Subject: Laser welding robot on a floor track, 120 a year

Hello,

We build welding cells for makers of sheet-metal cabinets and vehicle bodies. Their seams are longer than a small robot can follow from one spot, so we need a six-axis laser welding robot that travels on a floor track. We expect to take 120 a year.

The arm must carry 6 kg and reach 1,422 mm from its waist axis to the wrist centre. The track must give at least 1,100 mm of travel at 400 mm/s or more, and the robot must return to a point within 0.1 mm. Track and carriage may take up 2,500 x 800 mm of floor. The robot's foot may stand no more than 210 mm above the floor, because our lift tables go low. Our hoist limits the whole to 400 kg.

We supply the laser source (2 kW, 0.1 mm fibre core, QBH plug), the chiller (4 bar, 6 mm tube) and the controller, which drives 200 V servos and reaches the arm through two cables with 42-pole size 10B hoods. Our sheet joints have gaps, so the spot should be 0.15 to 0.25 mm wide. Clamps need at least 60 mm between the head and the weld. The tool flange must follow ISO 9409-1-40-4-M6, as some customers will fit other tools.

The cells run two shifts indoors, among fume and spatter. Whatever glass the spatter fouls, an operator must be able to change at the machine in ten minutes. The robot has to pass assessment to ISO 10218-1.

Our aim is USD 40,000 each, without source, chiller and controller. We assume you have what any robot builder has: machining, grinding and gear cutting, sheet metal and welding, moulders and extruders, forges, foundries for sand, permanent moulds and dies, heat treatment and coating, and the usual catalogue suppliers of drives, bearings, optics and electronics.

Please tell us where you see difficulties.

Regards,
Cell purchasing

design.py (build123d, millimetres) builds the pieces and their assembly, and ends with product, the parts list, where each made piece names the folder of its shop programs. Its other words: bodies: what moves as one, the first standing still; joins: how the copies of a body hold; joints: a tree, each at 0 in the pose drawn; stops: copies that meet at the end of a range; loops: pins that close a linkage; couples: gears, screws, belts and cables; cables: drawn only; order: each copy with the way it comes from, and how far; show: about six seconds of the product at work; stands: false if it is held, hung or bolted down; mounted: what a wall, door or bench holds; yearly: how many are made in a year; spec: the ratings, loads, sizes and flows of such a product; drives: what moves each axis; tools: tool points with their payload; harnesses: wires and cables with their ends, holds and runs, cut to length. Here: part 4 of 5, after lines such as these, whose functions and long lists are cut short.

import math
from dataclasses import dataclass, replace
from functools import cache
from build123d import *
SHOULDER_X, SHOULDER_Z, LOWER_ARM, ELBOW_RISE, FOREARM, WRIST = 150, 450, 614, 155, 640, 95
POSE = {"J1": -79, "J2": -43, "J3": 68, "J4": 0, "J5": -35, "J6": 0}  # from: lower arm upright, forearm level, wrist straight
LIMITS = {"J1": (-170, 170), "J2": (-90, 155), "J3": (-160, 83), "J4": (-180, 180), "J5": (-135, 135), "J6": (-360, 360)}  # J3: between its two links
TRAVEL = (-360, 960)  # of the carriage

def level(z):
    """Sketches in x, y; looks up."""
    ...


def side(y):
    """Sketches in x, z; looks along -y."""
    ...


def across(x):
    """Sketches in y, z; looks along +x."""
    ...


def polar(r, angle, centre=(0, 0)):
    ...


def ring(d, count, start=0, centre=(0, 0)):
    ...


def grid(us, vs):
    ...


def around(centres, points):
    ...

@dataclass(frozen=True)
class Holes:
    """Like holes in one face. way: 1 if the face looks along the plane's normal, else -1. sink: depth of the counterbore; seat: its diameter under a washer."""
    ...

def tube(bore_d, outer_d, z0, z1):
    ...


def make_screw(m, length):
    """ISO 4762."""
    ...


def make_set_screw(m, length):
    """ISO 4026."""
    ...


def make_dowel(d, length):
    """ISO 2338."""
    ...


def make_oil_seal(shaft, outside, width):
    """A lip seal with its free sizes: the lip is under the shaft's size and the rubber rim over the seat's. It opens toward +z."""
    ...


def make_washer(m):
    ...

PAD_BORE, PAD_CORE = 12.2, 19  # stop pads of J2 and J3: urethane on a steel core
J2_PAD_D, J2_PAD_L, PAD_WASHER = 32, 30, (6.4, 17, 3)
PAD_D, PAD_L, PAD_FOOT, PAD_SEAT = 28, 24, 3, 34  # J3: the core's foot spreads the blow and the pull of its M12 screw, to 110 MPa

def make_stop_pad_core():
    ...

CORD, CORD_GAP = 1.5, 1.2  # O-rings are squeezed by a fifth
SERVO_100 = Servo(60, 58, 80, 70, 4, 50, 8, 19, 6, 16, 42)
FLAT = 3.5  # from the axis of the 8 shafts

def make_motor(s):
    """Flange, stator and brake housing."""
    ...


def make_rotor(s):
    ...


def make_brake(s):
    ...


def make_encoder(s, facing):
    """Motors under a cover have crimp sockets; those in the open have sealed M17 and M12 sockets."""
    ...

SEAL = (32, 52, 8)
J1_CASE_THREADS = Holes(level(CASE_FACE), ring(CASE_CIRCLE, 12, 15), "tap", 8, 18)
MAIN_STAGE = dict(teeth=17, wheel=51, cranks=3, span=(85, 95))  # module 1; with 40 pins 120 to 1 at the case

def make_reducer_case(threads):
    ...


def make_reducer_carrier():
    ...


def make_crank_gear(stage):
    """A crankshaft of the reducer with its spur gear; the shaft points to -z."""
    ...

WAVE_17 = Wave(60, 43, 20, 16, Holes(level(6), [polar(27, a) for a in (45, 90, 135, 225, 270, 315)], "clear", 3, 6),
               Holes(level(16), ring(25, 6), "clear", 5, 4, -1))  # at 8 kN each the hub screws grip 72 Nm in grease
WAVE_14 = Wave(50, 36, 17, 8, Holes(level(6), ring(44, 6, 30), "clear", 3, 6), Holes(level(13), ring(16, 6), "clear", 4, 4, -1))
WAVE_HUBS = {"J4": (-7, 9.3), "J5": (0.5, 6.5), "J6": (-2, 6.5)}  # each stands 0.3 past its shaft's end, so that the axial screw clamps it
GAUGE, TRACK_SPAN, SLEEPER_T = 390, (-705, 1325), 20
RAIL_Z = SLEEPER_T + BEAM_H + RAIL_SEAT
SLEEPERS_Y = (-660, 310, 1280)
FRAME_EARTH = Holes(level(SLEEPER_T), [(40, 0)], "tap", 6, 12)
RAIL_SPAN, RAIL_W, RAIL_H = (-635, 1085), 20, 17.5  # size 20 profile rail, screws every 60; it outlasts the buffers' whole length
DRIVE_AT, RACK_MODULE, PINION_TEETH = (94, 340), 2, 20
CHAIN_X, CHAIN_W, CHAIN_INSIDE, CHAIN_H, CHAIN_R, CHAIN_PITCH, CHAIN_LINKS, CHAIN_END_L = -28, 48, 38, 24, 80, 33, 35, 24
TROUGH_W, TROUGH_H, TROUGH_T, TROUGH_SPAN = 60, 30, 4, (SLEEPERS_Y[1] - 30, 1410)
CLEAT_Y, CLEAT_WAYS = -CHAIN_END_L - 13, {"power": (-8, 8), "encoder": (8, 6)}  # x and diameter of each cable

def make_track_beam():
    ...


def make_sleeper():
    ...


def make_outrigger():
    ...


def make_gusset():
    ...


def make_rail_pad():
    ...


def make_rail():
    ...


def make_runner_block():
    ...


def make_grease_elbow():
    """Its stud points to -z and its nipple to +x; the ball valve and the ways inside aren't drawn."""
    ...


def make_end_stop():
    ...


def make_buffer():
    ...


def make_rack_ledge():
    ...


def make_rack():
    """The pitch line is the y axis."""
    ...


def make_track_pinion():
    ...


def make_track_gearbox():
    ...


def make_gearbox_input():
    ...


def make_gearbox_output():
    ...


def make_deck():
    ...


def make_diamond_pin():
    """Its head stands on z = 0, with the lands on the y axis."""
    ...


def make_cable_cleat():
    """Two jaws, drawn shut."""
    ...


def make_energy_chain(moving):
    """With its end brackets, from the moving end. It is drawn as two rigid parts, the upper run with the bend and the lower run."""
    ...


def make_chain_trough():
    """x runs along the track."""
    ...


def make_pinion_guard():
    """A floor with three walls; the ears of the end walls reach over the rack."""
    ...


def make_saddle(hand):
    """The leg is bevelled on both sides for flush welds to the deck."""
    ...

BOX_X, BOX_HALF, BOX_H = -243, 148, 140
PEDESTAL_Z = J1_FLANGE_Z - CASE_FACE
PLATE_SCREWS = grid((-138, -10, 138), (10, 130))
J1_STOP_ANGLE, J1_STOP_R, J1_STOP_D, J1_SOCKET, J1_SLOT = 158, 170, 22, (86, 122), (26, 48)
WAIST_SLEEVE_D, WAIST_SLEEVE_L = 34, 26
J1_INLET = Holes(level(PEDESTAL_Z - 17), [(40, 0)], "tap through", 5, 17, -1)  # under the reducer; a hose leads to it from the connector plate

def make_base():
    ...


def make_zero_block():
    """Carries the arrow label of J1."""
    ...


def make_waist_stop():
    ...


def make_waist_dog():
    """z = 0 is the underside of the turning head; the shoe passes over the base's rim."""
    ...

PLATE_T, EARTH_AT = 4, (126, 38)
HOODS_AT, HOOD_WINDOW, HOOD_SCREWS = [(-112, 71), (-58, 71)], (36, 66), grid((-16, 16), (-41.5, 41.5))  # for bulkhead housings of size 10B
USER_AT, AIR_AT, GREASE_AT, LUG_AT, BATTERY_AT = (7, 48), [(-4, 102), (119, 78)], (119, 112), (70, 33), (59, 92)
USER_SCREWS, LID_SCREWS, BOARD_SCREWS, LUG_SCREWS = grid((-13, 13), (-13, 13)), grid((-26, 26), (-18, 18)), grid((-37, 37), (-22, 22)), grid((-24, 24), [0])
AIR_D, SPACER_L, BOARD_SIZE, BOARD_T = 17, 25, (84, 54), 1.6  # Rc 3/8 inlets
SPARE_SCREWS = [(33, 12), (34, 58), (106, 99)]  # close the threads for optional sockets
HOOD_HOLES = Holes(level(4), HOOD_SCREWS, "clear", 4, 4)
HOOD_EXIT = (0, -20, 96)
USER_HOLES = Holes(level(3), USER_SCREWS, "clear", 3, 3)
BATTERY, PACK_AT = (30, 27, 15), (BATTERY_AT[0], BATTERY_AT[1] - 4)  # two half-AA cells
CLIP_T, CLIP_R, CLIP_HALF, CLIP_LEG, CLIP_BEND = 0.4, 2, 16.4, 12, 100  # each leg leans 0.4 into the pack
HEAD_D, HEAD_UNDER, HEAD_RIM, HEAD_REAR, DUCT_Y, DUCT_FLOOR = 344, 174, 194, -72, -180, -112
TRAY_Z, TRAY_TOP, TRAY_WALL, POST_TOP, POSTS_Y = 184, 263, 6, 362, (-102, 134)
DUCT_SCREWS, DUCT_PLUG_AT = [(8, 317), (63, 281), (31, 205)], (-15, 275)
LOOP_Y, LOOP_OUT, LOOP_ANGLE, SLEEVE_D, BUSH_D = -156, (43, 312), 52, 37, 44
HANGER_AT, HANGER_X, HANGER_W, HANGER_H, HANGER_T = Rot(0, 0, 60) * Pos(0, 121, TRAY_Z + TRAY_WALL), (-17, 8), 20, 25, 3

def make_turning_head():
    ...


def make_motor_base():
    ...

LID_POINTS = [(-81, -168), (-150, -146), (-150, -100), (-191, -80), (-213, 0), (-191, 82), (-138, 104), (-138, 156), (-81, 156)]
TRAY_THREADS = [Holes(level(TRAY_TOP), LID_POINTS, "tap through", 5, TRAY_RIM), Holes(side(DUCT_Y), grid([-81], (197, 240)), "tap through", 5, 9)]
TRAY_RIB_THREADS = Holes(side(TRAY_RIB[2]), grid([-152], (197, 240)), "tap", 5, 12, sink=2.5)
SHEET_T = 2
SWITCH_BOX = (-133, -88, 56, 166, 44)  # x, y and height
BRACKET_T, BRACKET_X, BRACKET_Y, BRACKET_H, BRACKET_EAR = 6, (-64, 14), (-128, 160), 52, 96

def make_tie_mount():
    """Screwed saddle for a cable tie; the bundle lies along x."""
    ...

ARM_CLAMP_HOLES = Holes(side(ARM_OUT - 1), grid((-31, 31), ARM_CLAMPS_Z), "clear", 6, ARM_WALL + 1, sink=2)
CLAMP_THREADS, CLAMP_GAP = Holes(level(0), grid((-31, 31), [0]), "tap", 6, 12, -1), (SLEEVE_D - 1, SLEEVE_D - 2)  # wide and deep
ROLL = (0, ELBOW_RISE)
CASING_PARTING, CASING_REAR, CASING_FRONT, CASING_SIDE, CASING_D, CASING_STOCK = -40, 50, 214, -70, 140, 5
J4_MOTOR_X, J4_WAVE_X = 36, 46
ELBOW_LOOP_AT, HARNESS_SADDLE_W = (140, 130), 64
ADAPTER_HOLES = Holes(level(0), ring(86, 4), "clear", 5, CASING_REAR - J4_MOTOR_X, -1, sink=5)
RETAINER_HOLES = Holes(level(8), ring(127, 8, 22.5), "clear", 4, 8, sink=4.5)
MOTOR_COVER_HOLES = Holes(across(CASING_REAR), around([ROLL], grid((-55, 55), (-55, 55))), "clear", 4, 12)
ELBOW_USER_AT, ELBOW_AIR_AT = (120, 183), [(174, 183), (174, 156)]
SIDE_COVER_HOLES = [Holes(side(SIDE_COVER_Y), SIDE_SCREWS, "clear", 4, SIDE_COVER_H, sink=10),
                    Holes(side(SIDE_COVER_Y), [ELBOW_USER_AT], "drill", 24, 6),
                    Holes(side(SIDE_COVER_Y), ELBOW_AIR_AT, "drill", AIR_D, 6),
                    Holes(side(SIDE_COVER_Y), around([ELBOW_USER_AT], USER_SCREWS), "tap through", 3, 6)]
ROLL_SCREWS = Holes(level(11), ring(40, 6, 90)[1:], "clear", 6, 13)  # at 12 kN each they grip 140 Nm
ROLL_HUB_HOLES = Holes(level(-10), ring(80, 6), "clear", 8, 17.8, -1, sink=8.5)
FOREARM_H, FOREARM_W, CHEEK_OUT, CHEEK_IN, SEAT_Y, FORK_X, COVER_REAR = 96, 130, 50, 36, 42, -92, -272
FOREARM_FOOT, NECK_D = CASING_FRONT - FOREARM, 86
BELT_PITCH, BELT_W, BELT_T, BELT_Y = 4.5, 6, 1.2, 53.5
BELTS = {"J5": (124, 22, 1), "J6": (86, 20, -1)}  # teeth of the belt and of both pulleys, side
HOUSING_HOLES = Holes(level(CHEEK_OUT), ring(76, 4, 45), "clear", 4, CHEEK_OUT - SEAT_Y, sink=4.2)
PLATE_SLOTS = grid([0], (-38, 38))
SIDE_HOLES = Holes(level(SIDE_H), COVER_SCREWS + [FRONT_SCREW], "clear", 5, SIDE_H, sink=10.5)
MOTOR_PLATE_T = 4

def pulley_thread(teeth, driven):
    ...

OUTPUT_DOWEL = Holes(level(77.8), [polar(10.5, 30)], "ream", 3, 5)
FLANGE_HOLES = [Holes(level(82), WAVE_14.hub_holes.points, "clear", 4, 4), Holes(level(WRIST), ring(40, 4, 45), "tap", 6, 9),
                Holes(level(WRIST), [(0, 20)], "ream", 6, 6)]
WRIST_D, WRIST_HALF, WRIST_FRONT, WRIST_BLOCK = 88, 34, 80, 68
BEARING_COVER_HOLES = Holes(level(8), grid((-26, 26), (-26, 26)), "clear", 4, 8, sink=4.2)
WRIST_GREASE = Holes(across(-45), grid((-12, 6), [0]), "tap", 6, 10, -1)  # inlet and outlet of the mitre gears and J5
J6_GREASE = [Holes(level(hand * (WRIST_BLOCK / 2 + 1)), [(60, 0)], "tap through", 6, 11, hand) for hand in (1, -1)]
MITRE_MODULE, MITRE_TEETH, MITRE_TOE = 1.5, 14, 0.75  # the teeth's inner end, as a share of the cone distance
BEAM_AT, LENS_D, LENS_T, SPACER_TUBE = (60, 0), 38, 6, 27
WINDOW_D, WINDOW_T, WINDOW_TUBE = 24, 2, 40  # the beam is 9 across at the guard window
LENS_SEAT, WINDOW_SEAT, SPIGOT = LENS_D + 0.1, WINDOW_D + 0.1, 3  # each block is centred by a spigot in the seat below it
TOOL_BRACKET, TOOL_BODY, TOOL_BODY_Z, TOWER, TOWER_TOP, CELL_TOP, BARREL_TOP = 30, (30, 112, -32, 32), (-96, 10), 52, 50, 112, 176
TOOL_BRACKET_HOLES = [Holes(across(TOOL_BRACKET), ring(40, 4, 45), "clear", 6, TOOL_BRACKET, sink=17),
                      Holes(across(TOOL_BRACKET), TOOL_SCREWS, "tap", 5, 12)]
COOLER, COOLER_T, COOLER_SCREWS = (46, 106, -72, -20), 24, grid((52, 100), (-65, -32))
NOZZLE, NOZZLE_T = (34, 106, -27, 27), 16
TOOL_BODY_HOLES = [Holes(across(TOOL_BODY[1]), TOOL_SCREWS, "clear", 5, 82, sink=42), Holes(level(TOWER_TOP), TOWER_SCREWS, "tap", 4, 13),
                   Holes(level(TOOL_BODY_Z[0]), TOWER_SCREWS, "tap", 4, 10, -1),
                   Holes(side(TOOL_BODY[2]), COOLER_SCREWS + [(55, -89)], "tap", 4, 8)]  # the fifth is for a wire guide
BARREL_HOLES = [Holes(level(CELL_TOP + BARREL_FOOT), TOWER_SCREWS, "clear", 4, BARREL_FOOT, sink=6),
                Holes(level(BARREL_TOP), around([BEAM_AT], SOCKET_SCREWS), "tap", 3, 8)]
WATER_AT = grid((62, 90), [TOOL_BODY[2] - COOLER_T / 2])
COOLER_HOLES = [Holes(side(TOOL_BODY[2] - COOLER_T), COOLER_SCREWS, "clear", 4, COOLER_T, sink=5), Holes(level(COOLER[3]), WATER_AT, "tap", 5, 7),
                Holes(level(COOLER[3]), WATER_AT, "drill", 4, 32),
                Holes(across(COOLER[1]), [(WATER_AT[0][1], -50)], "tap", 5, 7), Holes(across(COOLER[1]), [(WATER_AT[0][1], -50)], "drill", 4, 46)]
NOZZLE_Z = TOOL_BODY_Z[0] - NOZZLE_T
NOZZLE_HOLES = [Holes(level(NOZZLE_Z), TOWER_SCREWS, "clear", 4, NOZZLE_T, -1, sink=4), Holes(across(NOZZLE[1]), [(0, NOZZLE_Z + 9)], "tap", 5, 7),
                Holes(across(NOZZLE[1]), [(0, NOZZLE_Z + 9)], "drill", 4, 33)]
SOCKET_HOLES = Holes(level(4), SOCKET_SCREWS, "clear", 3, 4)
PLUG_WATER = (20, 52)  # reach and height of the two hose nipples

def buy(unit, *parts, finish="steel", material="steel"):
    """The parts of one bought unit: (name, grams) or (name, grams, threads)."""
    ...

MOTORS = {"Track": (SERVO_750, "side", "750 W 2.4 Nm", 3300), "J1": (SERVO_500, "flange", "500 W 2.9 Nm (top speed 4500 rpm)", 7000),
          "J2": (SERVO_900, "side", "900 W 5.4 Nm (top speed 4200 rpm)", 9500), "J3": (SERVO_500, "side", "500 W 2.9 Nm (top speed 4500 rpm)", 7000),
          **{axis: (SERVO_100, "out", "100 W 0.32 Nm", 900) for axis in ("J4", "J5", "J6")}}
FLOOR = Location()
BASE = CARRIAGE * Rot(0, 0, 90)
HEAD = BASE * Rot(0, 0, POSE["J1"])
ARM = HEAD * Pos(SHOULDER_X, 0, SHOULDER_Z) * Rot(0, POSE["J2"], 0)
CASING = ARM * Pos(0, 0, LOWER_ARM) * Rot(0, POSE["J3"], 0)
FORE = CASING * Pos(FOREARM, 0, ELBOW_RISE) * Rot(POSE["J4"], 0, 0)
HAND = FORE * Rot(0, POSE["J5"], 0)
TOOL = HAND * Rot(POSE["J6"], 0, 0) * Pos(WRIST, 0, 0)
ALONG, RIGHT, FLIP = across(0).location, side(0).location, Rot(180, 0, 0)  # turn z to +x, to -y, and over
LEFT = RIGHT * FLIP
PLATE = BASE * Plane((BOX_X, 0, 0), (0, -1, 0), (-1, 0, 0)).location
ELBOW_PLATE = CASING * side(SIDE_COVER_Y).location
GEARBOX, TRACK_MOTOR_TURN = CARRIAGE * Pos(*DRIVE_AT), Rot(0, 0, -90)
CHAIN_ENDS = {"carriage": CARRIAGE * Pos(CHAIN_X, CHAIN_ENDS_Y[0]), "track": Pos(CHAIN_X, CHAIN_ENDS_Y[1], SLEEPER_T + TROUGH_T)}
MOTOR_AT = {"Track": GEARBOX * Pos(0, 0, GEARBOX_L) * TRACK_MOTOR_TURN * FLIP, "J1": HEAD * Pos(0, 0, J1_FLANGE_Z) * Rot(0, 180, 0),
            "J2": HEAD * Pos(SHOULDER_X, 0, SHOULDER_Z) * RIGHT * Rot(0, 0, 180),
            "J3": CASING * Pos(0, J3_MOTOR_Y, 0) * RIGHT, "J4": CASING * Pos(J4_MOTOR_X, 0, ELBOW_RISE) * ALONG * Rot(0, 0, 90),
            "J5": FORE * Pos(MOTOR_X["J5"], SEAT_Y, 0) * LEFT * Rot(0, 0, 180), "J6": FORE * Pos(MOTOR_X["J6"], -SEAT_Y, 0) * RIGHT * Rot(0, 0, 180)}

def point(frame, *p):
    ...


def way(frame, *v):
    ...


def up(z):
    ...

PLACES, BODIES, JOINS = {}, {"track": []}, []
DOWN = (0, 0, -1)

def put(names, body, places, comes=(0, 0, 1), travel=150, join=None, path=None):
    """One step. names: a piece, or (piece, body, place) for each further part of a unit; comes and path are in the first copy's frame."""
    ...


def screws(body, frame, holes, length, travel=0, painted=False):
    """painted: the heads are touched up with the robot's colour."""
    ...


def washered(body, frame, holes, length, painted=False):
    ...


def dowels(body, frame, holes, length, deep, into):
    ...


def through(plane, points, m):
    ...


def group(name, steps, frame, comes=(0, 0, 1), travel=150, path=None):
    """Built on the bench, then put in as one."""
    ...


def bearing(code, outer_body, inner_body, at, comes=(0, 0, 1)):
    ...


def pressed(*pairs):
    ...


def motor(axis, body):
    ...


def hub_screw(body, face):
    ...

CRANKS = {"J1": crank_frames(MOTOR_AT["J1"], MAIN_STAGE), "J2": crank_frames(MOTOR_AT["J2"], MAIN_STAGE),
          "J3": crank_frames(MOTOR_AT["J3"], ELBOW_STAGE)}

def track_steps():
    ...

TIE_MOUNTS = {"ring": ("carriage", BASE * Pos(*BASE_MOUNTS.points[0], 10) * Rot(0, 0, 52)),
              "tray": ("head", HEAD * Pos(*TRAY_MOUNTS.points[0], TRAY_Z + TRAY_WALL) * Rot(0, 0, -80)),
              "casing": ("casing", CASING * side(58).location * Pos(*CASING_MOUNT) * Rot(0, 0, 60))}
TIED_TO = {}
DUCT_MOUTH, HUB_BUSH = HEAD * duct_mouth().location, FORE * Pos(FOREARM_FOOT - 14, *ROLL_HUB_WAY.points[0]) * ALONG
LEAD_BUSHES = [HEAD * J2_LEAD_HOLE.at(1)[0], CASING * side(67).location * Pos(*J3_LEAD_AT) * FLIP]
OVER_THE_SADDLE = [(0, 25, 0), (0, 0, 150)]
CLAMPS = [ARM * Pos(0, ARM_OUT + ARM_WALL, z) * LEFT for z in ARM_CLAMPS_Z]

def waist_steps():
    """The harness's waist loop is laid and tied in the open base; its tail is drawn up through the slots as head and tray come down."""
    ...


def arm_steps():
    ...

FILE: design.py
def roll_steps():
    fixed = lambda x: CASING * Pos(x, 0, ELBOW_RISE) * ALONG
    turning = lambda x: FORE * Pos(x - FOREARM, 0, 0) * ALONG
    hub, shaft, wave = turning(CASING_FRONT - 8), turning(J4_WAVE_X + WAVE_17.length), fixed(J4_WAVE_X)
    journal = [put("Roll hub", "forearm", hub), put("Roll shaft", "forearm", shaft, DOWN), screws("forearm", hub, ROLL_SCREWS, 20),
               bearing("RA10008", "casing", "forearm", hub), put("Roll bearing ring", "casing", fixed(CASING_FRONT)),
               put("Forearm", "forearm", FORE, (1, 0, 0)), screws("forearm", hub, ROLL_HUB_HOLES, 20),
               put("Hub bush", "forearm", HUB_BUSH, DOWN, 20, ("Roll shaft", "press"))]
    steps = [*group("forearm", journal, hub, travel=250), screws("casing", fixed(CASING_FRONT), RETAINER_HOLES, 12, 40),
             put("Roll oil seal", "casing", shaft * up(16) * FLIP, join=("Elbow casing", "press")),
             bearing("6807", "casing", "forearm", shaft * up(1), DOWN),
             put("J4 flexspline", "forearm", turning(J4_WAVE_X), DOWN), screws("forearm", turning(J4_WAVE_X), WAVE_17.hub_holes, 12),
             put("J4 circular spline", "casing", wave, DOWN), screws("casing", wave, replace(WAVE_17.rim_holes, plane=level(0), way=-1), 12)]
    pressed(("Bearing 6807 outer-1", "Elbow casing-1"), ("Bearing 6807 inner-1", "Roll shaft-1"))
    generator, adapter = MOTOR_AT["J4"] * up(J4_WAVE_X - J4_MOTOR_X), fixed(J4_MOTOR_X)
    drive = [motor("J4", "casing"), put("Roll motor adapter", "casing", adapter), screws("casing", MOTOR_AT["J4"], SERVO_100.holes(), 16),
             put("Generator oil seal", "casing", adapter * up(2.5), join=("Roll motor adapter", "press")),
             put("J4 wave generator", "J4 rotor", generator), *hub_screw("J4 rotor", generator * up(WAVE_HUBS["J4"][1]))]
    return steps + [*group("J4 drive", drive, wave, DOWN), screws("casing", adapter, ADAPTER_HOLES, 20)]


def pulley(axis, driven, body, at):
    height = pulley_thread(BELTS[axis][1], driven).points[0][1]
    return [put(f"{axis} {'driven' if driven else 'motor'} pulley", body, at, travel=30),
            put("Set screw", body, at * Pos(FLAT + 6, 0, height) * ALONG, travel=20)]


def wrist_steps():
    axis, out, left, right = HAND * ALONG, TOOL * Pos(-WRIST, 0, 0) * ALONG, FORE * LEFT, FORE * RIGHT
    wrist = [put("Wrist body", "wrist", HAND), put("Small grease plug", "wrist", [HAND * at for at in WRIST_GREASE.at(1.5)]),
             *(put("Small grease plug", "wrist", HAND * port.at(1)[0]) for port in J6_GREASE),
             put("J5 circular spline", "wrist", HAND * LEFT * up(14)), screws("wrist", HAND * LEFT * up(14), WAVE_17.rim_holes, 12),
             bearing("6812", "wrist", "forearm", left * up(24)), bearing("6811", "wrist", "forearm", right * up(25))]
    gear = [put("Gear housing", "wrist", axis), bearing("688", "wrist", "J6 input", axis * up(18), DOWN),
            put("Bearing spacer", "J6 input", axis * up(23)), bearing("688", "wrist", "J6 input", axis * up(38)),
            put("Driven mitre gear", "J6 input", axis, DOWN), put("J6 wave generator", "J6 input", axis * up(45)),
            *hub_screw("J6 input", axis * up(45 + WAVE_HUBS["J6"][1]))]
    wrist += [*group("twist input", gear, axis), put("J6 circular spline", "wrist", axis * up(45)),
              screws("wrist", axis * up(45), WAVE_14.rim_holes, 16)]
    output = [put("Output shaft", "tool", out), put("J6 flexspline", "tool", out * up(45), DOWN), screws("tool", out * up(45), WAVE_14.hub_holes, 10),
              bearing("RB3010", "wrist", "tool", axis * up(70)), dowels("tool", out, OUTPUT_DOWEL, 8, 4, "Output shaft"),
              put("Tool flange", "tool", out), screws("tool", out, FLANGE_HOLES[0], 10),
              put("Tool dowel", "tool", TOOL * Pos(-6, 0, 20) * ALONG, join=("Tool flange", "press"))]
    wrist += [*group("twist output", output, axis), put("Bearing cover", "wrist", axis * up(WRIST_FRONT)),
              screws("wrist", axis * up(WRIST_FRONT), BEARING_COVER_HOLES, 12),
              put("Flange oil seal", "wrist", axis * up(WRIST_FRONT + 8) * FLIP, DOWN, join=("Bearing cover", "press"))]
    # In each trunnion, the inner bearing is pressed onto the shaft first, then into the housing by its outer ring. The outer one goes in under a
    # drift on both rings, with the shaft's end on the anvil.
    shaft = [put("Bend shaft", "J5 input", left), bearing("688", "forearm", "J5 input", left * up(32))]
    bend = [put("Bend housing", "forearm", left),
            put("Wrist oil seal", "forearm", left * up(44.5) * FLIP, DOWN, join=("Bend housing", "press")),
            *group("bend shaft", shaft, left, DOWN), bearing("688", "forearm", "J5 input", left * up(45)),
            put("J5 flexspline", "forearm", left * up(14), DOWN), screws("forearm", left * up(14), WAVE_17.hub_holes, 12),
            put("J5 wave generator", "J5 input", left * up(14), DOWN), *hub_screw("J5 input", left * up(14 + WAVE_HUBS["J5"][0]) * FLIP),
            *pulley("J5", True, "J5 input", left)]
    meshed = HAND * RIGHT * Rot(0, 0, 180 / MITRE_TEETH)
    mitre = [put("Drive mitre gear", "J6 cross shaft", meshed), bearing("6902", "forearm", "J6 cross shaft", right * up(25))]
    twist = [put("Twist housing", "forearm", right), put("Wrist shim", "forearm", right * up(34), DOWN),
             put("Wrist oil seal", "forearm", right * up(44.5) * FLIP, DOWN, join=("Twist housing", "press")),
             *group("drive mitre gear", mitre, right, DOWN), bearing("688", "forearm", "J6 cross shaft", right * up(45)),
             *pulley("J6", True, "J6 cross shaft", meshed)]
    pressed(*((f"Bearing 688 {ring_name}-{k}", f"{seat}-1")
              for k, seats in enumerate([("Gear housing", "Driven mitre gear")] * 2 + [("Bend housing",
                                                                                        "Bend shaft")] * 2 + [("Twist housing", "Drive mitre gear")], 1)
              for ring_name, seat in zip(("outer", "inner"), seats)),
            ("Bearing 6902 outer-1", "Twist housing-1"), ("Bearing 6902 inner-1", "Drive mitre gear-1"), ("Bearing 6812 outer-1", "Wrist body-1"),
            ("Bearing 6811 outer-1", "Wrist body-1"))
    JOINS.extend([f"Bearing {code} inner-1", f"{trunnion}-1", "glue"]  # medium-strength retaining compound
                 for code, trunnion in (("6812", "Bend housing"), ("6811", "Twist housing")))
    steps = [*group("wrist", wrist, FORE * ALONG), *group("bend input", bend, left), screws("forearm", left, HOUSING_HOLES, 10),
             *group("cross shaft", twist, right), screws("forearm", right, HOUSING_HOLES, 10)]
    for name, cheek in (("J5", left), ("J6", right)):
        at = MOTOR_AT[name]
        drive = [motor(name, "forearm"), put("Motor plate", "forearm", at), screws("forearm", at, SERVO_100.holes(), 10),
                 *pulley(name, False, f"{name} rotor", at * up(-SEAT_Y))]
        slots = [at * Pos(*p, MOTOR_PLATE_T) for p in PLATE_SLOTS]
        steps += [*group(f"{name} drive", drive, at), put("Slot washer", "forearm", slots),
                  put("Slot screw", "forearm", [slot * up(0.8) for slot in slots], travel=20),
                  {"put": put(f"{name} belt", "forearm", cheek)["put"], "in_place": "wound"}]  # endless, slipped on with the motor slid forward
    return steps


def connector_steps():
    face = lambda at: PLATE * Pos(*at, PLATE_T)
    board = PLATE * Pos(*BATTERY_AT, -SPACER_L - BOARD_T)
    plate = [put("Connector plate", "carriage", PLATE), put("Base socket", "carriage", [face(at) for at in HOODS_AT]),
             *(screws("carriage", face(at), HOOD_HOLES, 8) for at in HOODS_AT),
             put("User socket", "carriage", face(USER_AT)), screws("carriage", face(USER_AT), USER_HOLES, 6),
             put("Socket cap", "carriage", face(USER_AT), join=("User socket", "press")),
             put("Air port", "carriage", [face(at) for at in AIR_AT]), put("Air port nut", "carriage", [PLATE * Pos(*at) for at in AIR_AT], DOWN),
             put("Grease inlet", "carriage", face(GREASE_AT)), put("Grease inlet nut", "carriage", PLATE * Pos(*GREASE_AT), DOWN),
             put("Board spacer", "carriage", [PLATE * Pos(*at) for at in around([BATTERY_AT], BOARD_SCREWS)], DOWN),
             screws("carriage", face(BATTERY_AT), through(level(0), BOARD_SCREWS, 3), 8),
             put("Battery board", "carriage", board, DOWN), screws("carriage", board * FLIP, through(level(0), BOARD_SCREWS, 3), 6),
             *washered("carriage", PLATE, through(level(PLATE_T), SPARE_SCREWS, 3), 4),
             screws("carriage", PLATE, through(level(PLATE_T), [EARTH_AT], 4), 10), put("Earth nut", "carriage", PLATE * Pos(*EARTH_AT, -1) * FLIP)]  # the earth wire's ring lies under the nut
    lug = [put("Lug plate", "carriage", face(LUG_AT)),
           put("Lug", "carriage", face(LUG_AT) * Pos(-1.5, 0, 3) * ALONG, (0, 1, 0), join=("Lug plate", "weld"))]
    lid = [put("Battery lid", "carriage", face(BATTERY_AT)), put("Battery clip", "carriage", face(PACK_AT) * FLIP, join=("Battery lid", "weld")),  # spot welds
           put("Battery", "carriage", face(PACK_AT) * FLIP * up(CLIP_T), (0, -1, 0), join=("Battery clip", "clamp"))]
    cover = [put("Casing cover", "casing", CASING),
             put("User socket", "casing", ELBOW_PLATE * Pos(*ELBOW_USER_AT)), screws("casing", ELBOW_PLATE * Pos(*ELBOW_USER_AT), USER_HOLES, 8),
             put("Painted air port", "casing", [ELBOW_PLATE * Pos(*at) for at in ELBOW_AIR_AT]),
             put("Air port nut", "casing", [ELBOW_PLATE * Pos(*at, -6) for at in ELBOW_AIR_AT], DOWN)]
    return [*group("connector plate", plate, PLATE), screws("carriage", BASE, Holes(across(BOX_X - PLATE_T), PLATE_SCREWS, "clear", 5, 0, -1), 12),
            *group("lug", lug, PLATE), screws("carriage", face(LUG_AT), through(level(3), LUG_SCREWS, 4), 8),
            *group("battery", lid, PLATE), screws("carriage", face(BATTERY_AT), through(level(2), LID_SCREWS, 4), 6),
            put("Hood", "carriage", [face(at) for at in HOODS_AT]),
            *group("casing cover", cover, ELBOW_PLATE, path=OVER_THE_SADDLE), screws("casing", CASING, SIDE_COVER_HOLES[0], 16, painted=True)]

def cover_steps():
    lid, bracket = HEAD * up(TRAY_TOP), HEAD * up(POST_TOP)
    top = [put("Tray lid", "head", lid), put("Switch box", "head", lid * up(SHEET_T), join=("Tray lid", "weld")),  # TIG tacks
           put("Blind grommet", "head", lid * Pos((SWITCH_BOX[0] + SWITCH_BOX[1]) / 2, SWITCH_BOX[2], SHEET_T + 20) * RIGHT, travel=30,
               join=("Switch box", "snap"))]
    duct = HEAD * side(DUCT_Y).location
    plugged = [put("Duct cover", "head", duct), screws("head", duct, through(level(SHEET_T), [DUCT_PLUG_AT], 8), 10, painted=True),
               put("Nut M8", "head", duct * Pos(*DUCT_PLUG_AT) * FLIP)]
    steps = [screws("head", HEAD, TRAY_RIB_THREADS, 8, painted=True),
             *group("tray lid", top, HEAD, (-1, 0, 0), 250),
             screws("head", lid, through(level(SHEET_T), LID_POINTS, 5), 10, 60, painted=True),
             put("Harness bush", "head", DUCT_MOUTH, (-1, 0, 0), join=("Turning head", "press")),
             put("Harness bush", "casing", ELBOW_PLATE * Pos(*ELBOW_LOOP_AT, 2), join=("Harness saddle", "press"), path=OVER_THE_SADDLE),
             *(put("Lead bush", body, at, travel=20, join=(seat, "press"))
               for at, body, seat in zip(LEAD_BUSHES, ("head", "casing"), ("Turning head", "Elbow casing"))),
             *(put("Harness clamp", "arm", at, path=[(0, 0, 17), (0, slide, 0), (0, 0, -100)]) for at, slide in zip(CLAMPS, (70, -92))),
             screws("arm", ARM, ARM_CLAMP_HOLES, 16, painted=True), *group("duct cover", plugged, duct),
             screws("head", HEAD, through(side(DUCT_Y - SHEET_T), DUCT_SCREWS + TRAY_THREADS[1].points, 5), 10, painted=True),
             put("Lifting bracket", "head", bracket, (-1, 0, 0), 60), screws("head", bracket, through(level(BRACKET_T), grid([0], POSTS_Y), 10), 25),
             put("Motor cover", "casing", CASING, (-1, 0, 0)),
             screws("casing", CASING, replace(MOTOR_COVER_HOLES, plane=across(CASING_REAR - 12), way=-1), 20, painted=True)]
    for at in (FORE * LEFT * up(CHEEK_OUT), FORE * RIGHT * up(CHEEK_OUT)):  # on liquid gasket
        steps += [put("Side cover", "forearm", at), screws("forearm", at, SIDE_HOLES, 12, painted=True)]
    return steps


def laser_head_steps():
    beam = lambda z: TOOL * Pos(*BEAM_AT, z)
    focusing, collimating = (top - SPIGOT - CORD_GAP - SPACER_TUBE for top in (TOWER_TOP, CELL_TOP))
    window = BARREL_TOP - SPIGOT - CORD_GAP - WINDOW_TUBE
    nozzle = [put("Gas nozzle", "tool", TOOL), put("Cover glass", "tool", beam(TOOL_BODY_Z[0] - CORD_GAP - WINDOW_T)),
              put("Lens O-ring", "tool", beam(TOOL_BODY_Z[0] - CORD_GAP / 2))]
    head = [put("Head body", "tool", TOOL), put("Lens", "tool", beam(focusing - LENS_T)), put("Lens spacer", "tool", beam(focusing)),
            put("Lens O-ring", "tool", beam(TOWER_TOP - SPIGOT - CORD_GAP / 2)), put("Lens cell", "tool", TOOL),
            *(put("Lens", "tool", beam(collimating - k * LENS_T) * FLIP, DOWN) for k in (1, 0)), put("Lens spacer", "tool", beam(collimating)),
            put("Lens O-ring", "tool", beam(CELL_TOP - SPIGOT - CORD_GAP / 2)),
            put("Collimator barrel", "tool", TOOL), screws("tool", TOOL, BARREL_HOLES[0], 80),
            put("Guard window", "tool", beam(window - WINDOW_T)), put("Window spacer", "tool", beam(window)),
            put("Window O-ring", "tool", beam(BARREL_TOP - SPIGOT - CORD_GAP / 2)),
            put("Fibre socket", "tool", beam(BARREL_TOP)), screws("tool", beam(BARREL_TOP), SOCKET_HOLES, 10),
            *group("nozzle", nozzle, TOOL, DOWN), screws("tool", TOOL, NOZZLE_HOLES[0], 20),
            put("Cooling block", "tool", TOOL, (0, -1, 0)), screws("tool", TOOL, COOLER_HOLES[0], 25),
            put("Water plug", "tool", TOOL * COOLER_HOLES[3].at()[0]),
            put("Push fitting", "tool", [TOOL * at for at in COOLER_HOLES[1].at()], travel=20),
            put("Push fitting", "tool", TOOL * NOZZLE_HOLES[1].at()[0])]
    return [put("Head bracket", "tool", TOOL, (1, 0, 0)), screws("tool", TOOL, TOOL_BRACKET_HOLES[0], 20),
            *group("laser head", head, TOOL * ALONG), screws("tool", TOOL, TOOL_BODY_HOLES[0], 50), put("Fibre plug", "tool", beam(BARREL_TOP))]


ORDER = [*track_steps(), *waist_steps(), *arm_steps(), *roll_steps(), *wrist_steps(), *cover_steps(), *connector_steps(), *laser_head_steps()]


# ---------------------------------------------------------------- joints and drives
def hinge(name, on, moves, frame, axis=(0, 0, 1)):
    span = {"range": [end - POSE[name] for end in LIMITS[name]]} if name in LIMITS else {}
    return {"name": name, "type": "hinge", "on": on, "moves": moves, "at": list(frame.position), "axis": way(frame, *axis), **span}


JOINTS = [{"name": "Track", "type": "slide", "on": "track", "moves": "carriage", "at": [GAUGE / 2, 0, RAIL_Z + RAIL_H], "axis": [0, 1, 0],
           "range": list(TRAVEL)},
          hinge("J1", "carriage", "head", HEAD * up(PEDESTAL_Z + 34)), hinge("J2", "head", "arm", ARM * Pos(0, -66, 0) * LEFT),
          hinge("J3", "arm", "casing", CASING * Pos(0, -96, 0) * LEFT),
          hinge("J4", "casing", "forearm", FORE * Pos(FOREARM_FOOT - 4, 0, 0) * ALONG), hinge("J5", "forearm", "wrist", FORE * LEFT),
          hinge("J6", "wrist", "tool", HAND * ALONG * up(75)),
          hinge("pinion", "carriage", "pinion", GEARBOX), hinge("J5 input", "forearm", "J5 input", FORE * LEFT * up(40)),
          hinge("J6 input", "wrist", "J6 input", HAND * ALONG * up(30)), hinge("J6 cross shaft", "wrist", "J6 cross shaft", FORE * RIGHT * up(40)),  # it runs in the forearm's housing on the J5 axis, but its angle is counted from the wrist
          *(hinge(f"{axis} crank {k}", on, f"{axis} crank {k}", at) for axis, on in (("J1", "head"), ("J2", "head"), ("J3", "arm"))
            for k, at in enumerate(CRANKS[axis], 1)),
          *(hinge(f"{axis} rotor", on, f"{axis} rotor", MOTOR_AT[axis])
            for axis, on in zip(MOTORS, ("carriage", "head", "head", "casing", "casing", "forearm", "forearm")))]


def couple(follows, drive, ratio, follower, driver, **more):
    return {"follows": follows, "drive": drive, "ratio": ratio, "between": [follower, driver], **more}


COUPLES = [couple("pinion", "Track", -360 / (math.pi * RACK_MODULE * PINION_TEETH), "Track pinion-1", "Rack-1"),
           couple("Track rotor", "pinion", -10, "Gearbox input-1", "Gearbox output-1", unit=True),
           *(couple(f"{axis} crank {k}", axis, ratio, f"{axis} crank gear-{k}", f"{axis} reducer case-1", unit=True)
             for axis, ratio in (("J1", 40), ("J2", -40), ("J3", 40)) for k in range(1, len(CRANKS[axis]) + 1)),
           couple("J1 rotor", "J1 crank 1", -3, "Main input gear-1", "J1 crank gear-1"),
           couple("J2 rotor", "J2 crank 1", -3, "Main input gear-2", "J2 crank gear-1"),
           couple("J3 rotor", "J3 crank 1", 101 / 40, "Elbow input gear-1", "J3 crank gear-1"),  # 45 to 18, and the carrier's own turn
           couple("J4 rotor", "J4", -80, "J4 wave generator-1", "J4 flexspline-1", unit=True),
           couple("J5 input", "J5", 81, "J5 wave generator-1", "J5 circular spline-1", unit=True),
           {"follows": "J5 rotor", "drive": "J5 input", "between": ["J5 motor pulley-1", "J5 driven pulley-1"], "belt": "J5 belt-1"},
           couple("J6 input", "J6", -50, "J6 wave generator-1", "J6 flexspline-1", unit=True),
           couple("J6 cross shaft", "J6 input", -1, "Drive mitre gear-1", "Driven mitre gear-1"),
           {"follows": "J6 rotor", "drive": "J6 cross shaft", "between": ["J6 motor pulley-1", "J6 driven pulley-1"], "belt": "J6 belt-1"}]
for axis, (teeth, _, _) in BELTS.items():
    buy(f"toothed belt, pitch {BELT_PITCH}, {teeth} teeth, {BELT_W} wide", (f"{axis} belt", 7), finish="black rubber", material="rubber CR")
RATINGS = {"Track": (1050, 3000, 500), "J1": (275, 800, 220), "J2": (515, 1400, 200), "J3": (230, 600, 220), "J4": (17, 40, 410), "J5": (16, 40, 410),
           "J6": (7, 18, 610)}  # rated, peak, speed


# ---------------------------------------------------------------- wiring
# The controller stands in a cabinet of its own, with the drivers, the brake outputs and the two-channel stop circuit, which cuts both.
# Motor phases: 200 V from the drivers through the power cable: J1 and J3 4.6 A, J2 7.8 A, J4 to J6 0.9 A. The track's motor (4.4 A) has cables of its own.
# These are rms values; speeding up takes up to three times as much for under a second. The controller holds the fuses.
# Earth: one core to each motor's frame, and one from the plug's leading earth contact to a stud in the connector plate. The track has a lead of its own.
# Brakes: 24 V, 0.4 A each, through the power cable; they close when it is off.
# Encoders: 5 V, 0.15 A each, and a screened twisted pair each, through the encoder cable; every screen has a contact of its own.
# Encoder backup: 3.6 V, under 1 mA, from the battery through the battery board.
# User lines: 16 wires and earth, 1 A each, and two air tubes, from the base to the elbow casing.
ARM_AXES, WRIST_AXES = ["J1", "J2", "J3", "J4", "J5", "J6"], ["J5", "J6"]
PHASES = {"J1": ("AWG20", 4.6), "J2": ("AWG16", 7.8), "J3": ("AWG20", 4.6), "J4": ("AWG24", 0.9), "J5": ("AWG24", 0.9), "J6": ("AWG24", 0.9)}
FRAMES = {"carriage": FLOOR, "head": HEAD, "arm": ARM, "casing": CASING, "forearm": FORE, "tool": TOOL}


def end(on, by, frame, **more):
    return {"on": on, "by": by, "at": list(frame.position), "out": way(frame, 0, 0, 1), "row": way(frame, 1, 0, 0), **more}


def loose_end(body, frame, at, out):
    return {"by": "open", "body": body, "at": point(frame, *at), "out": way(frame, *out)}


def hold(frame, at, along, **how):
    return {"at": point(frame, *at), "along": way(frame, *along), **how}


def breakout(body, at, along):
    return hold(FRAMES[body], at, along, body=body)


def tie(name, bundle, **more):
    return hold(TIE_MOUNTS[name][1], (14, 0, 9 + bundle / 2), (1, 0, 0), tie=TIED_TO[name], **more)


def led(frame, *points):
    return [point(frame, *p) for p in points]


def motor_ends(axis, **more):
    servo, facing = MOTORS[axis][:2]
    power, encoder = (MOTOR_AT[axis] * mouth.location for mouth in servo.sockets(facing))
    plugs = ("Micro-Fit 2x3", "Nano-Fit 2x4") if facing == "out" else ("M17 6", "M12 8")
    return {f"{axis}m": end(f"{axis} encoder-1", plugs[0], power, fitted_in_place=axis in ("J2", "J3"), **more),
            f"{axis}e": end(f"{axis} encoder-1", plugs[1], encoder, **more)}


def pins(plug, count, k=0):
    return [f"{plug}.{count * k + pin}" for pin in range(1, count + 1)]


def base_pins(axis):
    k = ARM_AXES.index(axis)
    return pins("power", 6, k) + pins("signal", 5, k) + pins("backup", 2, k)


def inline_pins(axis):
    k = WRIST_AXES.index(axis)
    return pins("wrist power", 6, k) + pins("wrist signal", 7, k)


def motor_pins(axis):
    return pins(f"{axis}m", 6) + pins(f"{axis}e", 7)


def axis_lines(axis, starts, ends):
    """The single wires and the screened data pair of one axis."""
    gauge, amps = PHASES[axis]
    cores = [("U", gauge, "red", amps), ("V", gauge, "white", amps), ("W", gauge, "blue", amps), ("PE", gauge, "green-yellow", 0),
             ("BRAKE+", "AWG24", "brown", 0.4), ("BRAKE-", "AWG24", "black", 0.4), ("5V", "AWG26", "red", 0.15), ("0V", "AWG26", "black", 0.15),
             ("DATA+", None, "blue", 0.02), ("DATA-", None, "white", 0.02), ("SCREEN", None, "bare", 0),
             ("VBAT", "AWG26", "orange", 0.001), ("GND", "AWG26", "grey", 0.001)]
    wires, pair = [], {"kind": "2x0.14 screened twisted pair with drain wire, PTFE robot cable", "d": 2.6, "cores": []}
    for (net, size, colour, load), a, b in zip(cores, starts(axis), ends(axis)):
        net = net if net in ("VBAT", "GND") else f"{axis} {net}"
        if size:
            wires.append([net, a, b, f"{size} PTFE {colour}", load])
        else:
            (pair["from"], first), (pair["to"], second) = a.split("."), b.split(".")
            pair["cores"].append([net, first, second, colour, load])
    return wires, pair


def inline_ends(hand, other):
    """The plug pairs in the elbow casing at which the wrist harness parts."""
    return {name: end("Elbow casing-1", plug, CASING * Pos(x, -8, 110) * (LEFT if hand > 0 else RIGHT), mates=f"{other}.{name}")
            for name, plug, x in (("wrist power", "Micro-Fit 2x6", 144), ("wrist signal", "Nano-Fit 2x7", 120))}


def sleeved(*via, cover="sleeve"):
    return {"via": list(via), "cover": cover}


def wrist_harness():
    """Laid in the forearm on the bench; the split bush is then closed round it."""
    holds = {"casing": tie("casing", 8), "hub": hold(HUB_BUSH, (0, 0, 0), (0, 0, 1), by="Hub bush-1"),
             "bay": breakout("forearm", (-320, 0, 0), (1, 0, 0)), "y6": breakout("forearm", (-193, -8, 0), (0, 1, 0))}
    runs = [["wrist power", 100, *led(CASING, (128, 34, 114), (110, 46, 134)), "casing"], ["wrist signal", 90, *led(CASING, (110, 38, 122)), "casing"],
            sleeved("casing", 290, *led(CASING, *((132 + 7 * k, *polar(30, a, ROLL)) for k, a in enumerate(range(70, 431, 60)))), "hub",
                    cover="braid"), ["hub", 126, "bay"],
            ["bay", 75, "J5m"], ["bay", 75, "J5e"], ["bay", 190, *led(FORE, (-280, -40, -20), (-234, -48, -10), (-194, -36, 0)), "y6"],
            ["y6", 48, "J6m"], ["y6", 53, "J6e"]]
    lines = [axis_lines(axis, inline_pins, motor_pins) for axis in WRIST_AXES]
    return {"name": "Wrist harness", "after": "Forearm-1", "ends": inline_ends(1, "Inner harness") | motor_ends("J5") | motor_ends("J6"),
            "holds": holds, "runs": runs, "wires": [wire for wires, _ in lines for wire in wires], "cables": [pair for _, pair in lines]}


def inner_harness():
    """Its waist loop goes into the open base. The rest is threaded through the finished arm and plugged before the covers go on."""
    behind = lambda frame, at, depth: frame * Pos(*at, -depth) * FLIP
    insert = dict(amps=10, mm2=2.5, fitted_in_place=True, keyed="coding pins")
    ends = {"signal": end("Hood-1", "heavy-duty 42", behind(PLATE, HOODS_AT[0], 12 - PLATE_T), drawn="Base socket-1", **insert),
            "power": end("Hood-2", "heavy-duty 42", behind(PLATE, HOODS_AT[1], 12 - PLATE_T), drawn="Base socket-2", **insert),
            "user": end("Connector plate-1", "M23 17", behind(PLATE, USER_AT, 10 - PLATE_T), drawn="User socket-1", fitted_in_place=True),
            "backup": {"board": "Battery board-1", "ref": "J3"},
            "earth": {"on": "Connector plate-1", "by": "ring M4", "at": point(PLATE, *EARTH_AT, 0), "out": way(PLATE, -1, 0, 0),
                      "row": way(PLATE, 0, 0, -1)},
            "user2": end("Casing cover-1", "M23 17", behind(ELBOW_PLATE, ELBOW_USER_AT, 10), drawn="User socket-2", fitted_in_place=True)}
    for k, line in enumerate("AB"):
        ends |= {f"air{line}": end(f"Air port-{k + 1}", "fitting", behind(PLATE, AIR_AT[k], 16 - PLATE_T)),
                 f"air{line}2": end(f"Painted air port-{k + 1}", "fitting", behind(ELBOW_PLATE, ELBOW_AIR_AT[k], 16))}
    for axis in ARM_AXES[:4]:
        ends |= motor_ends(axis, after="J6 belt-1")
    ends |= inline_ends(-1, "Wrist harness")
    holds = {"box": hold(BASE, (-128, -20, 32), (0, 1, 0), body="carriage"), "ring": tie("ring", 18),
             "under": hold(HEAD * HANGER_AT, (0, 0, HANGER_T - HANGER_H - 9), (1, 0, 0), tie="Harness hanger-1"),
             "waist": breakout("head", (-116, -30, 203), (0, -1, 0.3)), "tray": tie("tray", 16),
             "duct": hold(DUCT_MOUTH, (0, 0, -5), (0, 0, 1), by="Harness bush-1"),
             **{f"clamp {k}": hold(at, (0, 0, CLAMP_GAP[1] / 2), (0, 1, 0), by=f"Harness clamp-{k}") for k, at in enumerate(CLAMPS, 1)},
             "elbow": hold(ELBOW_PLATE, (*ELBOW_LOOP_AT, -3), (0, 0, -1), by="Harness bush-2"),
             "split": breakout("casing", (140, -62, 130), (0, 1, 0)), "y4": breakout("casing", (10, 25, 200), (-1, -0.3, 0)),
             **{f"y{k + 1}": hold(at, (0, 0, -3), (0, 0, 1), by=f"Lead bush-{k}") for k, at in enumerate(LEAD_BUSHES, 1)}}
    padded = f"sleeve {SLEEVE_D - 1}"
    # The leads lie in a bow across the connector box, so that the plate stands 150 off the base while it is wired.
    runs = [sleeved("signal", 300, *led(BASE, (-202, 80, 52), (-204, 10, 32), (-196, -45, 24), (-160, -64, 24)), "box", cover="ties"),
            sleeved("power", 255, *led(BASE, (-200, 25, 62), (-198, -35, 48), (-162, -62, 40)), "box", cover="ties"),
            sleeved("user", 235, *led(BASE, (-212, -45, 36), (-195, -95, 28), (-150, -80, 26)), "box", cover="ties"),
            sleeved("backup", 245, *led(BASE, (-175, -95, 70), (-140, -80, 45)), "box", cover="ties"),
            ["airA", 245, *led(BASE, (-185, -20, 100), (-170, -70, 80), (-140, -70, 50)), "box"],
            ["airB", 275, *led(BASE, (-185, -100, 85), (-160, -45, 105), (-150, -40, 70), (-140, -70, 45)), "box"],
            ["earth", 285, *led(BASE, (-225, -60, 22), (-205, -120, 18), (-150, -85, 18)), "box"],
            ["box", 108, "ring"],
            sleeved("ring", 675, *led(BASE, *((*polar(117, a), z)
                                              for a, z in ((107, 24), (72, 22), (37, 22), (-3, 24), (-28, 44), (-39, 90), (-28, 136), (-3, 156),
                                                           (37, 157)))), "under", cover="braid"),
            ["under", 110, *led(HEAD, (-119, 18, 176)), "waist", 62, "tray"],
            sleeved("tray", 230, *led(HEAD, (-76, -140, 220), (-20, -150, 242)), "duct", cover="ties"),
            sleeved("waist", 120, *led(HEAD, (-100, -52, 214), (-78, -28, 226)), "J1m"),
            sleeved("waist", 160, *led(HEAD, (-102, -56, 220), (-92, -20, 222), (-76, 8, 240)), "J1e"),
            sleeved("waist", 445, *led(HEAD, (-135, -50, 232), (-130, 20, 240), (-110, 110, 232), (-50, 136, 230), (30, 138, 250)),
                    "y2"),
            sleeved("duct", 365, *led(HEAD, (110, -158, 390)), *led(ARM, (8, -161, 30)), "clamp 1", 221, "clamp 2", cover=padded),
            sleeved("clamp 2", 500, *led(ARM, (0, -162, 480), (0, -170, 565)), *led(CASING, (60, -172, 55), (128, -145, 118)), "elbow", cover=padded),
            ["elbow", 23, "split"],
            ["split", 120, *led(CASING, (115, -28, 150)), "user2"], ["split", 120, *led(CASING, (152, -26, 150)), "airA2"],
            ["split", 85, *led(CASING, (157, -32, 143)), "airB2"],
            sleeved("split", 135, "y3"),
            sleeved("split", 250, *led(CASING, (104, 10, 128), (98, 32, 165), (80, 41, 196), (45, 41, 196)), "y4"),
            ["split", 55, "wrist power"], ["split", 60, "wrist signal"],
            sleeved("y2", 85, "J2m"), sleeved("y2", 110, "J2e"),
            sleeved("y3", 110, *led(CASING, (104, 98, 120)), "J3m"), sleeved("y3", 145, *led(CASING, (96, 112, 124)), "J3e"),
            sleeved("y4", 63, "J4m"), sleeved("y4", 72, "J4e")]
    lines = [axis_lines(axis, base_pins, inline_pins if axis in WRIST_AXES else motor_pins) for axis in ARM_AXES]
    wires = [wire for single, _ in lines for wire in single]
    wires += [[f"USER {pin}", f"user.{pin}", f"user2.{pin}", "AWG26 PTFE violet", 1]
              for pin in range(1, 17)] + [["USER PE", "user.17", "user2.17", "AWG26 PTFE green-yellow"]]
    wires.append(["PE", "power.PE", "earth.1", "AWG16 PTFE green-yellow"])
    return {"name": "Inner harness", "after": "@base", "ends": ends, "holds": holds, "runs": runs, "wires": wires,
            "cables": [pair for _, pair in lines] + [{"kind": "PU hose 6x4", "d": 6, "from": f"air{line}", "to": f"air{line}2"} for line in "AB"]}


def grease_hose():
    ends = {"inlet": end("Grease inlet-1", "fitting", PLATE * Pos(*GREASE_AT, PLATE_T - 16) * FLIP),
            "reducer": end("Push fitting-1", "fitting", BASE * J1_INLET.at(-16)[0])}
    way_in = led(BASE, (-185, -105, 116), (-170, -40, 120), (-195, 10, 100), (-160, 12, 62), (-90, 0, 52), (0, 0, 40))
    return {"name": "J1 grease hose", "after": "Push fitting-1", "ends": ends, "runs": [["inlet", 495, *way_in, "reducer"]],
            "cables": [{"kind": "PA hose 6x4", "d": 6, "from": "inlet", "to": "reducer"}]}


def trailing(name, start, kind, d, length, points, amps):
    # A ready-made cable that trails over the floor to the controller; only its first stretch is drawn, and rides with the carriage
    far = loose_end("carriage", FLOOR, points[-1], Vector(points[-2]) - Vector(points[-1]))
    return {"name": name, "ends": {"robot": start, "controller": far}, "runs": [["robot", length, *points[:-1], "controller"]],
            "cables": [{"kind": kind, "d": d, "from": "robot", "to": "controller", "amps": amps}]}


def track_cable(use, plug, kind, lead, tail, amps):
    """From the motor's plug through the energy chain, and from its fixed end out under the left beam."""
    (x, d), (moving, fixed) = CLEAT_WAYS[use], CHAIN_ENDS.values()
    holds = {f"cleat {k}": hold(at, (x, CLEAT_Y, CHAIN_H / 2), (0, 1, 0), by=f"Cable cleat-{k}") for k, at in enumerate((fixed, moving), 1)}
    on_floor = d / 2 - SLEEPER_T - TROUGH_T
    ends = {"motor": motor_ends("Track")[plug], "controller": loose_end("track", fixed, (-200, -410 - x, on_floor), (1, 0, 0))}
    runs = [["motor", lead, *led(moving, (x - 10, -125, 170), (x - 5, -125, 60)), "cleat 2"],
            {"via": ["cleat 2", CHAIN_LINKS * CHAIN_PITCH - 2 * CLEAT_Y, "cleat 1"], "chain": True},
            ["cleat 1", tail, *led(fixed, (x, -260, 8), (x - 45, -375 - x, -12)), "controller"]]
    return {"name": f"Track {use} cable", "after": "Cable cleat-2", "ends": ends, "holds": holds, "runs": runs,
            "cables": [{"kind": kind, "d": d, "from": "motor", "to": "controller", "amps": amps}]}


def track_earth():
    stud = Pos(0, SLEEPERS_Y[-1], 0) * FRAME_EARTH.at()[0]
    return {"name": "Track earth", "runs": [["stud", 135, "controller"]], "wires": [["PE", "stud.1", "controller.1", "6 mm2 green-yellow"]],
            "ends": {"stud": {"on": "Sleeper-3", "by": "ring M6", "at": list(stud.position), "out": [0, 1, 0], "row": [0, 0, 1]},
                     "controller": loose_end("track", stud, (0, 140, -16), (0, -1, 0))}}


HOOD_ENDS = [end(f"Hood-{k}", "mould", PLATE * Pos(*at, PLATE_T) * Pos(*HOOD_EXIT)) for k, at in enumerate(HOODS_AT, 1)]
HARNESSES = [inner_harness(), wrist_harness(), grease_hose(),
             {"name": "Battery lead", "after": "Battery board-1",
              "runs": [["pack", 70, *led(PLATE, (PACK_AT[0] + 12, PACK_AT[1] + 28, -10), (PACK_AT[0] - 4, PACK_AT[1] + 30, -7)), "board"]],
              "wires": [["PACK_A", "pack.1", "board.1", "AWG26 red", 0.001], ["GND", "pack.2", "board.2", "AWG26 black", 0.001]],
              "ends": {"pack": end("Battery-1", "lead", PLATE * Pos(PACK_AT[0], PACK_AT[1] + BATTERY[1] / 2, -7) * LEFT),
                       "board": {"board": "Battery board-1", "ref": "J1"}}},
             trailing("Encoder cable", HOOD_ENDS[0], "24x0.25 screened twisted-pair robot cable", 18, 450,
                      [(-150, -450, 240), (-222, -610, 244), (-290, -745, 244)], 0.15),
             trailing("Power cable", HOOD_ENDS[1], "37x1 screened robot cable", 20, 475, [(-85, -440, 235), (-175, -600, 244), (-262, -765, 244)],
                      PHASES["J2"][1]),
             track_cable("power", "Trackm", "6x0.75 screened robot cable", 320, 500, 4.4),
             track_cable("encoder", "Tracke", "6x0.14 screened twisted-pair robot cable", 330, 525, 0.15), track_earth()]


# The laser's own lines hang loosely outside the arm: shield gas and cooling water in a conduit, and the armoured fibre.
# They are drawn with slack for the welding moves, not for every joint's whole range
def line(d, finish, *stretches):
    """stretches: (body, points in its frame)."""
    spots = [(body, Vector(point(FRAMES[body], *p))) for body, points in stretches for p in points]
    ways = [(b - a).normalized() for (_, a), (_, b) in zip(spots, spots[1:])]
    return {"d": d, "finish": finish, "through": [[body, list(p), list((a + b).normalized())]
                                                  for (body, p), a, b in zip(spots, ways[:1] + ways, ways + ways[-1:])]}


def hose(shift, *tail):
    """From the conduit's end over the elbow casing to the laser head."""
    aside = lambda *points: [(x + shift / 2, y + shift, z - shift / 4) for x, y, z in points]
    return line(6, "#2f7fe0 plastic", ("casing", aside((-138, -70, -31), (-140, -70, 73), (-100, -78, 165), (-14, -62, 228), (71, -30, 242),
                                                       (145, -30, 242), (234, -25, 232))),
                ("forearm", aside((-250, -20, 58), (-165, -20, 62), (-152, -20, 123), (-170, -20, 219), (-118, -20, 300))),
                ("tool", tail))


def zip_tie(body, at, along, d, flat=1):
    """flat: its height as a share of its width, where the hoses lie side by side."""
    offsets = [Plane((0, 0, 0), z_dir=along).from_local_coords(p) for p in ring(d, 8)]
    loop = [tuple(Vector(at) + (flat * x, y, flat * z)) for x, y, z in offsets]
    return line(3, "white plastic", (body, loop + loop[:1]))


FITTING_TOP, PLUG_Z = COOLER[3] + 16, BARREL_TOP + PLUG_WATER[1]
LINES = [line(28, "black plastic", ("carriage", [(-290, -745, 261), (-243, -640, 263), (-207, -540, 266), (-127, -410, 297)]),
              ("head", [(-77, -290, 185), (10, -222, 255), (72, -206, 322), (136, -200, 382), (142, -200, 457)]),
              ("arm", [(16, -206, 107), (-18, -212, 200), (-66, -194, 305), (-79, -135, 420)]),
              ("casing", [(2, -78, -120), (-77, -76, -97), (-138, -70, -31)])),
         hose(-7, (0, -20, 290), (10, -10, 255), (22, 0, PLUG_Z + 3), (BEAM_AT[0] - PLUG_WATER[0], 0, PLUG_Z)),  # water: first the fibre plug, then the block
         line(6, "#2f7fe0 plastic", ("tool", [(BEAM_AT[0] + PLUG_WATER[0], 0, PLUG_Z), (92, -4, PLUG_Z - 6), (92, -24, 189), (62, -34, 140), (24, -38, 80)])),
         line(6, "#f0502c plastic", ("tool", [(24, -38, 80), (26, -44, 50), (54, -44, 26), (*WATER_AT[0], 6), (*WATER_AT[0], FITTING_TOP)])),
         hose(0, (34, 10, 272), (74, 24, 195), (96, 0, 110), (96, -36, 60), (*WATER_AT[1], 22), (*WATER_AT[1], FITTING_TOP)),
         hose(7, (36, 17, 268), (78, 30, 195), (102, 10, 100), (140, 0, 30), (158, 0, -58), (140, 0, NOZZLE_Z + 11), (NOZZLE[1] + 16, 0, NOZZLE_Z + 9)),
         *(line(13, "black plastic", coupling) for coupling in (("casing", [(212, -33, 236), (254, -31, 229)]),  # push-in hose couplings
                                                                ("forearm", [(-302, -28, 63), (-264, -27, 60)]),
                                                                ("tool", [(0, -20, 290), (8, -12, 262)]))),
         line(26, "black rubber", ("tool", [(*BEAM_AT, BARREL_TOP + 62), (*BEAM_AT, 270), (51, -8, 340)]),
              ("forearm", [(-185, -60, 387), (-224, -120, 317)])),
         line(12, "stainless steel", ("forearm", [(-224, -120, 317), (-206, -170, 183), (-207, -200, 38), (-246, -220, -94)]),
              ("casing", [(299, -230, -45), (177, -225, -76), (48, -205, -52), (-83, -160, 4), (-172, -130, 67), (-260, -110, 150)])),
         zip_tie("head", (72, -206, 322), (1, 0.2, 1), 31), zip_tie("arm", (16, -206, 107), (-0.4, 0, 1), 31),
         zip_tie("casing", (2, -78, -120), (1, 0, 0), 31), zip_tie("casing", (-14, -77, -119), (1, 0, -0.1), 31),
         zip_tie("casing", (160, -29, 241), (1, 0, 0), 23, 0.5), zip_tie("casing", (86, -30, 242), (1, 0, 0), 23, 0.5),
         zip_tie("forearm", (-240, -20, 58), (1, 0, 0), 23, 0.5), zip_tie("forearm", (-164, -20, 247), (0.4, 0, 1), 23, 0.6),
         zip_tie("tool", (*BEAM_AT, 245), (0, 0, 1), 29)]


def placed(name, piece):
    return [at * piece for at in PLACES[name]]


if __name__ == "__main__":
    assembly = Compound(children=[
        *placed("Sleeper", make_sleeper()),  # Sleeper
        *placed("Track beam", make_track_beam()),  # Track beam
        *placed("Outrigger", make_outrigger()),  # Outrigger
        *placed("Gusset", make_gusset()),  # Gusset
        *placed("Rail pad", make_rail_pad()),  # Rail pad
        *placed("Rack ledge", make_rack_ledge()),  # Rack ledge
        *placed("Chain trough", make_chain_trough()),  # Chain trough
        *placed("Jack screw", make_set_screw(16, 30)),  # Jack screw
        *placed("Washer M6", make_washer(6)),  # Washer M6
        *placed("Screw M6x12", make_screw(6, 12)),  # Screw M6x12
        *placed("Rack", make_rack()),  # Rack
        *placed("Screw M6x35", make_screw(6, 35)),  # Screw M6x35
        *placed("Rail", make_rail()),  # Rail

        *placed("Screw M5x16", make_screw(5, 16)),  # Screw M5x16
        *placed("Runner block", make_runner_block()),  # Runner block
        *placed("Grease elbow", make_grease_elbow()),  # Grease elbow
        *placed("End stop", make_end_stop()),  # End stop
        *placed("Screw M6x45", make_screw(6, 45)),  # Screw M6x45
        *placed("Buffer", make_buffer()),  # Buffer
        *placed("Deck", make_deck()),  # Deck
        *placed("Left saddle", make_saddle(-1)),  # Left saddle
        *placed("Right saddle", make_saddle(1)),  # Right saddle
        *placed("Pinion guard", make_pinion_guard()),  # Pinion guard
        *placed("Screw M5x10", make_screw(5, 10)),  # Screw M5x10
        *placed("Track gearbox", make_track_gearbox()),  # Track gearbox
        *placed("Gearbox input", make_gearbox_input()),  # Gearbox input
        *placed("Gearbox output", make_gearbox_output()),  # Gearbox output
        *placed("Track pinion", make_track_pinion()),  # Track pinion
        *placed("Shaft washer", tube(6.4, 25, 0, 2)),  # Shaft washer
        *placed("Screw M6x16", make_screw(6, 16)),  # Screw M6x16
        *placed("Screw M6x20", make_screw(6, 20)),  # Screw M6x20
        *placed("Track motor", make_motor(MOTORS["Track"][0])),  # Track motor
        *placed("Track rotor", make_rotor(MOTORS["Track"][0])),  # Track rotor
        *placed("Track brake", make_brake(MOTORS["Track"][0])),  # Track brake
        *placed("Track encoder", make_encoder(*MOTORS["Track"][:2])),  # Track encoder
        *placed("Cable cleat", make_cable_cleat()),  # Cable cleat
        *placed("Energy chain lower run", make_energy_chain(False)),  # Energy chain lower run
        *placed("Energy chain upper run", make_energy_chain(True)),  # Energy chain upper run
        *placed("Screw M5x30", make_screw(5, 30)),  # Screw M5x30
        *placed("Dowel 16x32", make_dowel(16, 32)),  # Dowel 16x32
        *placed("Diamond pin", make_diamond_pin()),  # Diamond pin
        *placed("Base", make_base()),  # Base
        *placed("J1 reducer case", make_reducer_case(J1_CASE_THREADS)),  # J1 reducer case
        *placed("J1 reducer carrier", make_reducer_carrier()),  # J1 reducer carrier
        *placed("J1 crank gear", make_crank_gear(MAIN_STAGE)),  # J1 crank gear
        *placed("Screw M8x30", make_screw(8, 30)),  # Screw M8x30
        *placed("Dowel 8x20", make_dowel(8, 20)),  # Dowel 8x20
        *placed("Grease plug", make_set_screw(10, 10)),  # Grease plug
        *placed("Tie mount", make_tie_mount()),  # Tie mount
        *placed("Screw M5x8", make_screw(5, 8)),  # Screw M5x8
        *placed("Zero block", make_zero_block()),  # Zero block
        *placed("Painted screw M8x35", make_screw(8, 35)),  # Painted screw M8x35
        *placed("Waist stop", make_waist_stop()),  # Waist stop
        *placed("Waist sleeve", tube(J1_STOP_D - 0.6, WAIST_SLEEVE_D, 0, WAIST_SLEEVE_L)),  # Waist sleeve
        *placed("Painted screw M5x8", make_screw(5, 8)),  # Painted screw M5x8
        *placed("Painted screw M8x30", make_screw(8, 30)),  # Painted screw M8x30
        *placed("Turning head", make_turning_head()),  # Turning head
        *placed("Motor base", make_motor_base()),  # Motor base
        *placed("Screw M8x20", make_screw(8, 20)),  # Screw M8x20
        *placed("Waist dog", make_waist_dog()),  # Waist dog
        *placed("Shoulder pad core", tube(PAD_BORE, PAD_CORE, 0, J2_PAD_L)),  # Shoulder pad core
        *placed("Shoulder pad", tube(PAD_CORE, J2_PAD_D, 0.5, J2_PAD_L - 0.5)),  # Shoulder pad
        *placed("Pad washer", tube(*PAD_WASHER[:2], 0, PAD_WASHER[2])),  # Pad washer
        *placed("Painted screw M6x45", make_screw(6, 45)),  # Painted screw M6x45
        *placed("Stop pad core", make_stop_pad_core()),  # Stop pad core
        *placed("Stop pad", tube(PAD_CORE, PAD_D, PAD_FOOT, PAD_L - 0.5)),  # Stop pad
        *placed("Painted screw M12x45", make_screw(12, 45)),  # Painted screw M12x45
        *placed("Motor oil seal", make_oil_seal(*SEAL)),  # Motor oil seal
        *placed("Washer M16", make_washer(16)),  # Washer M16
        *placed("Washer M10", make_washer(10)),  # Washer M10
        *placed("Screw M16x40", make_screw(16, 40)),  # Screw M16x40
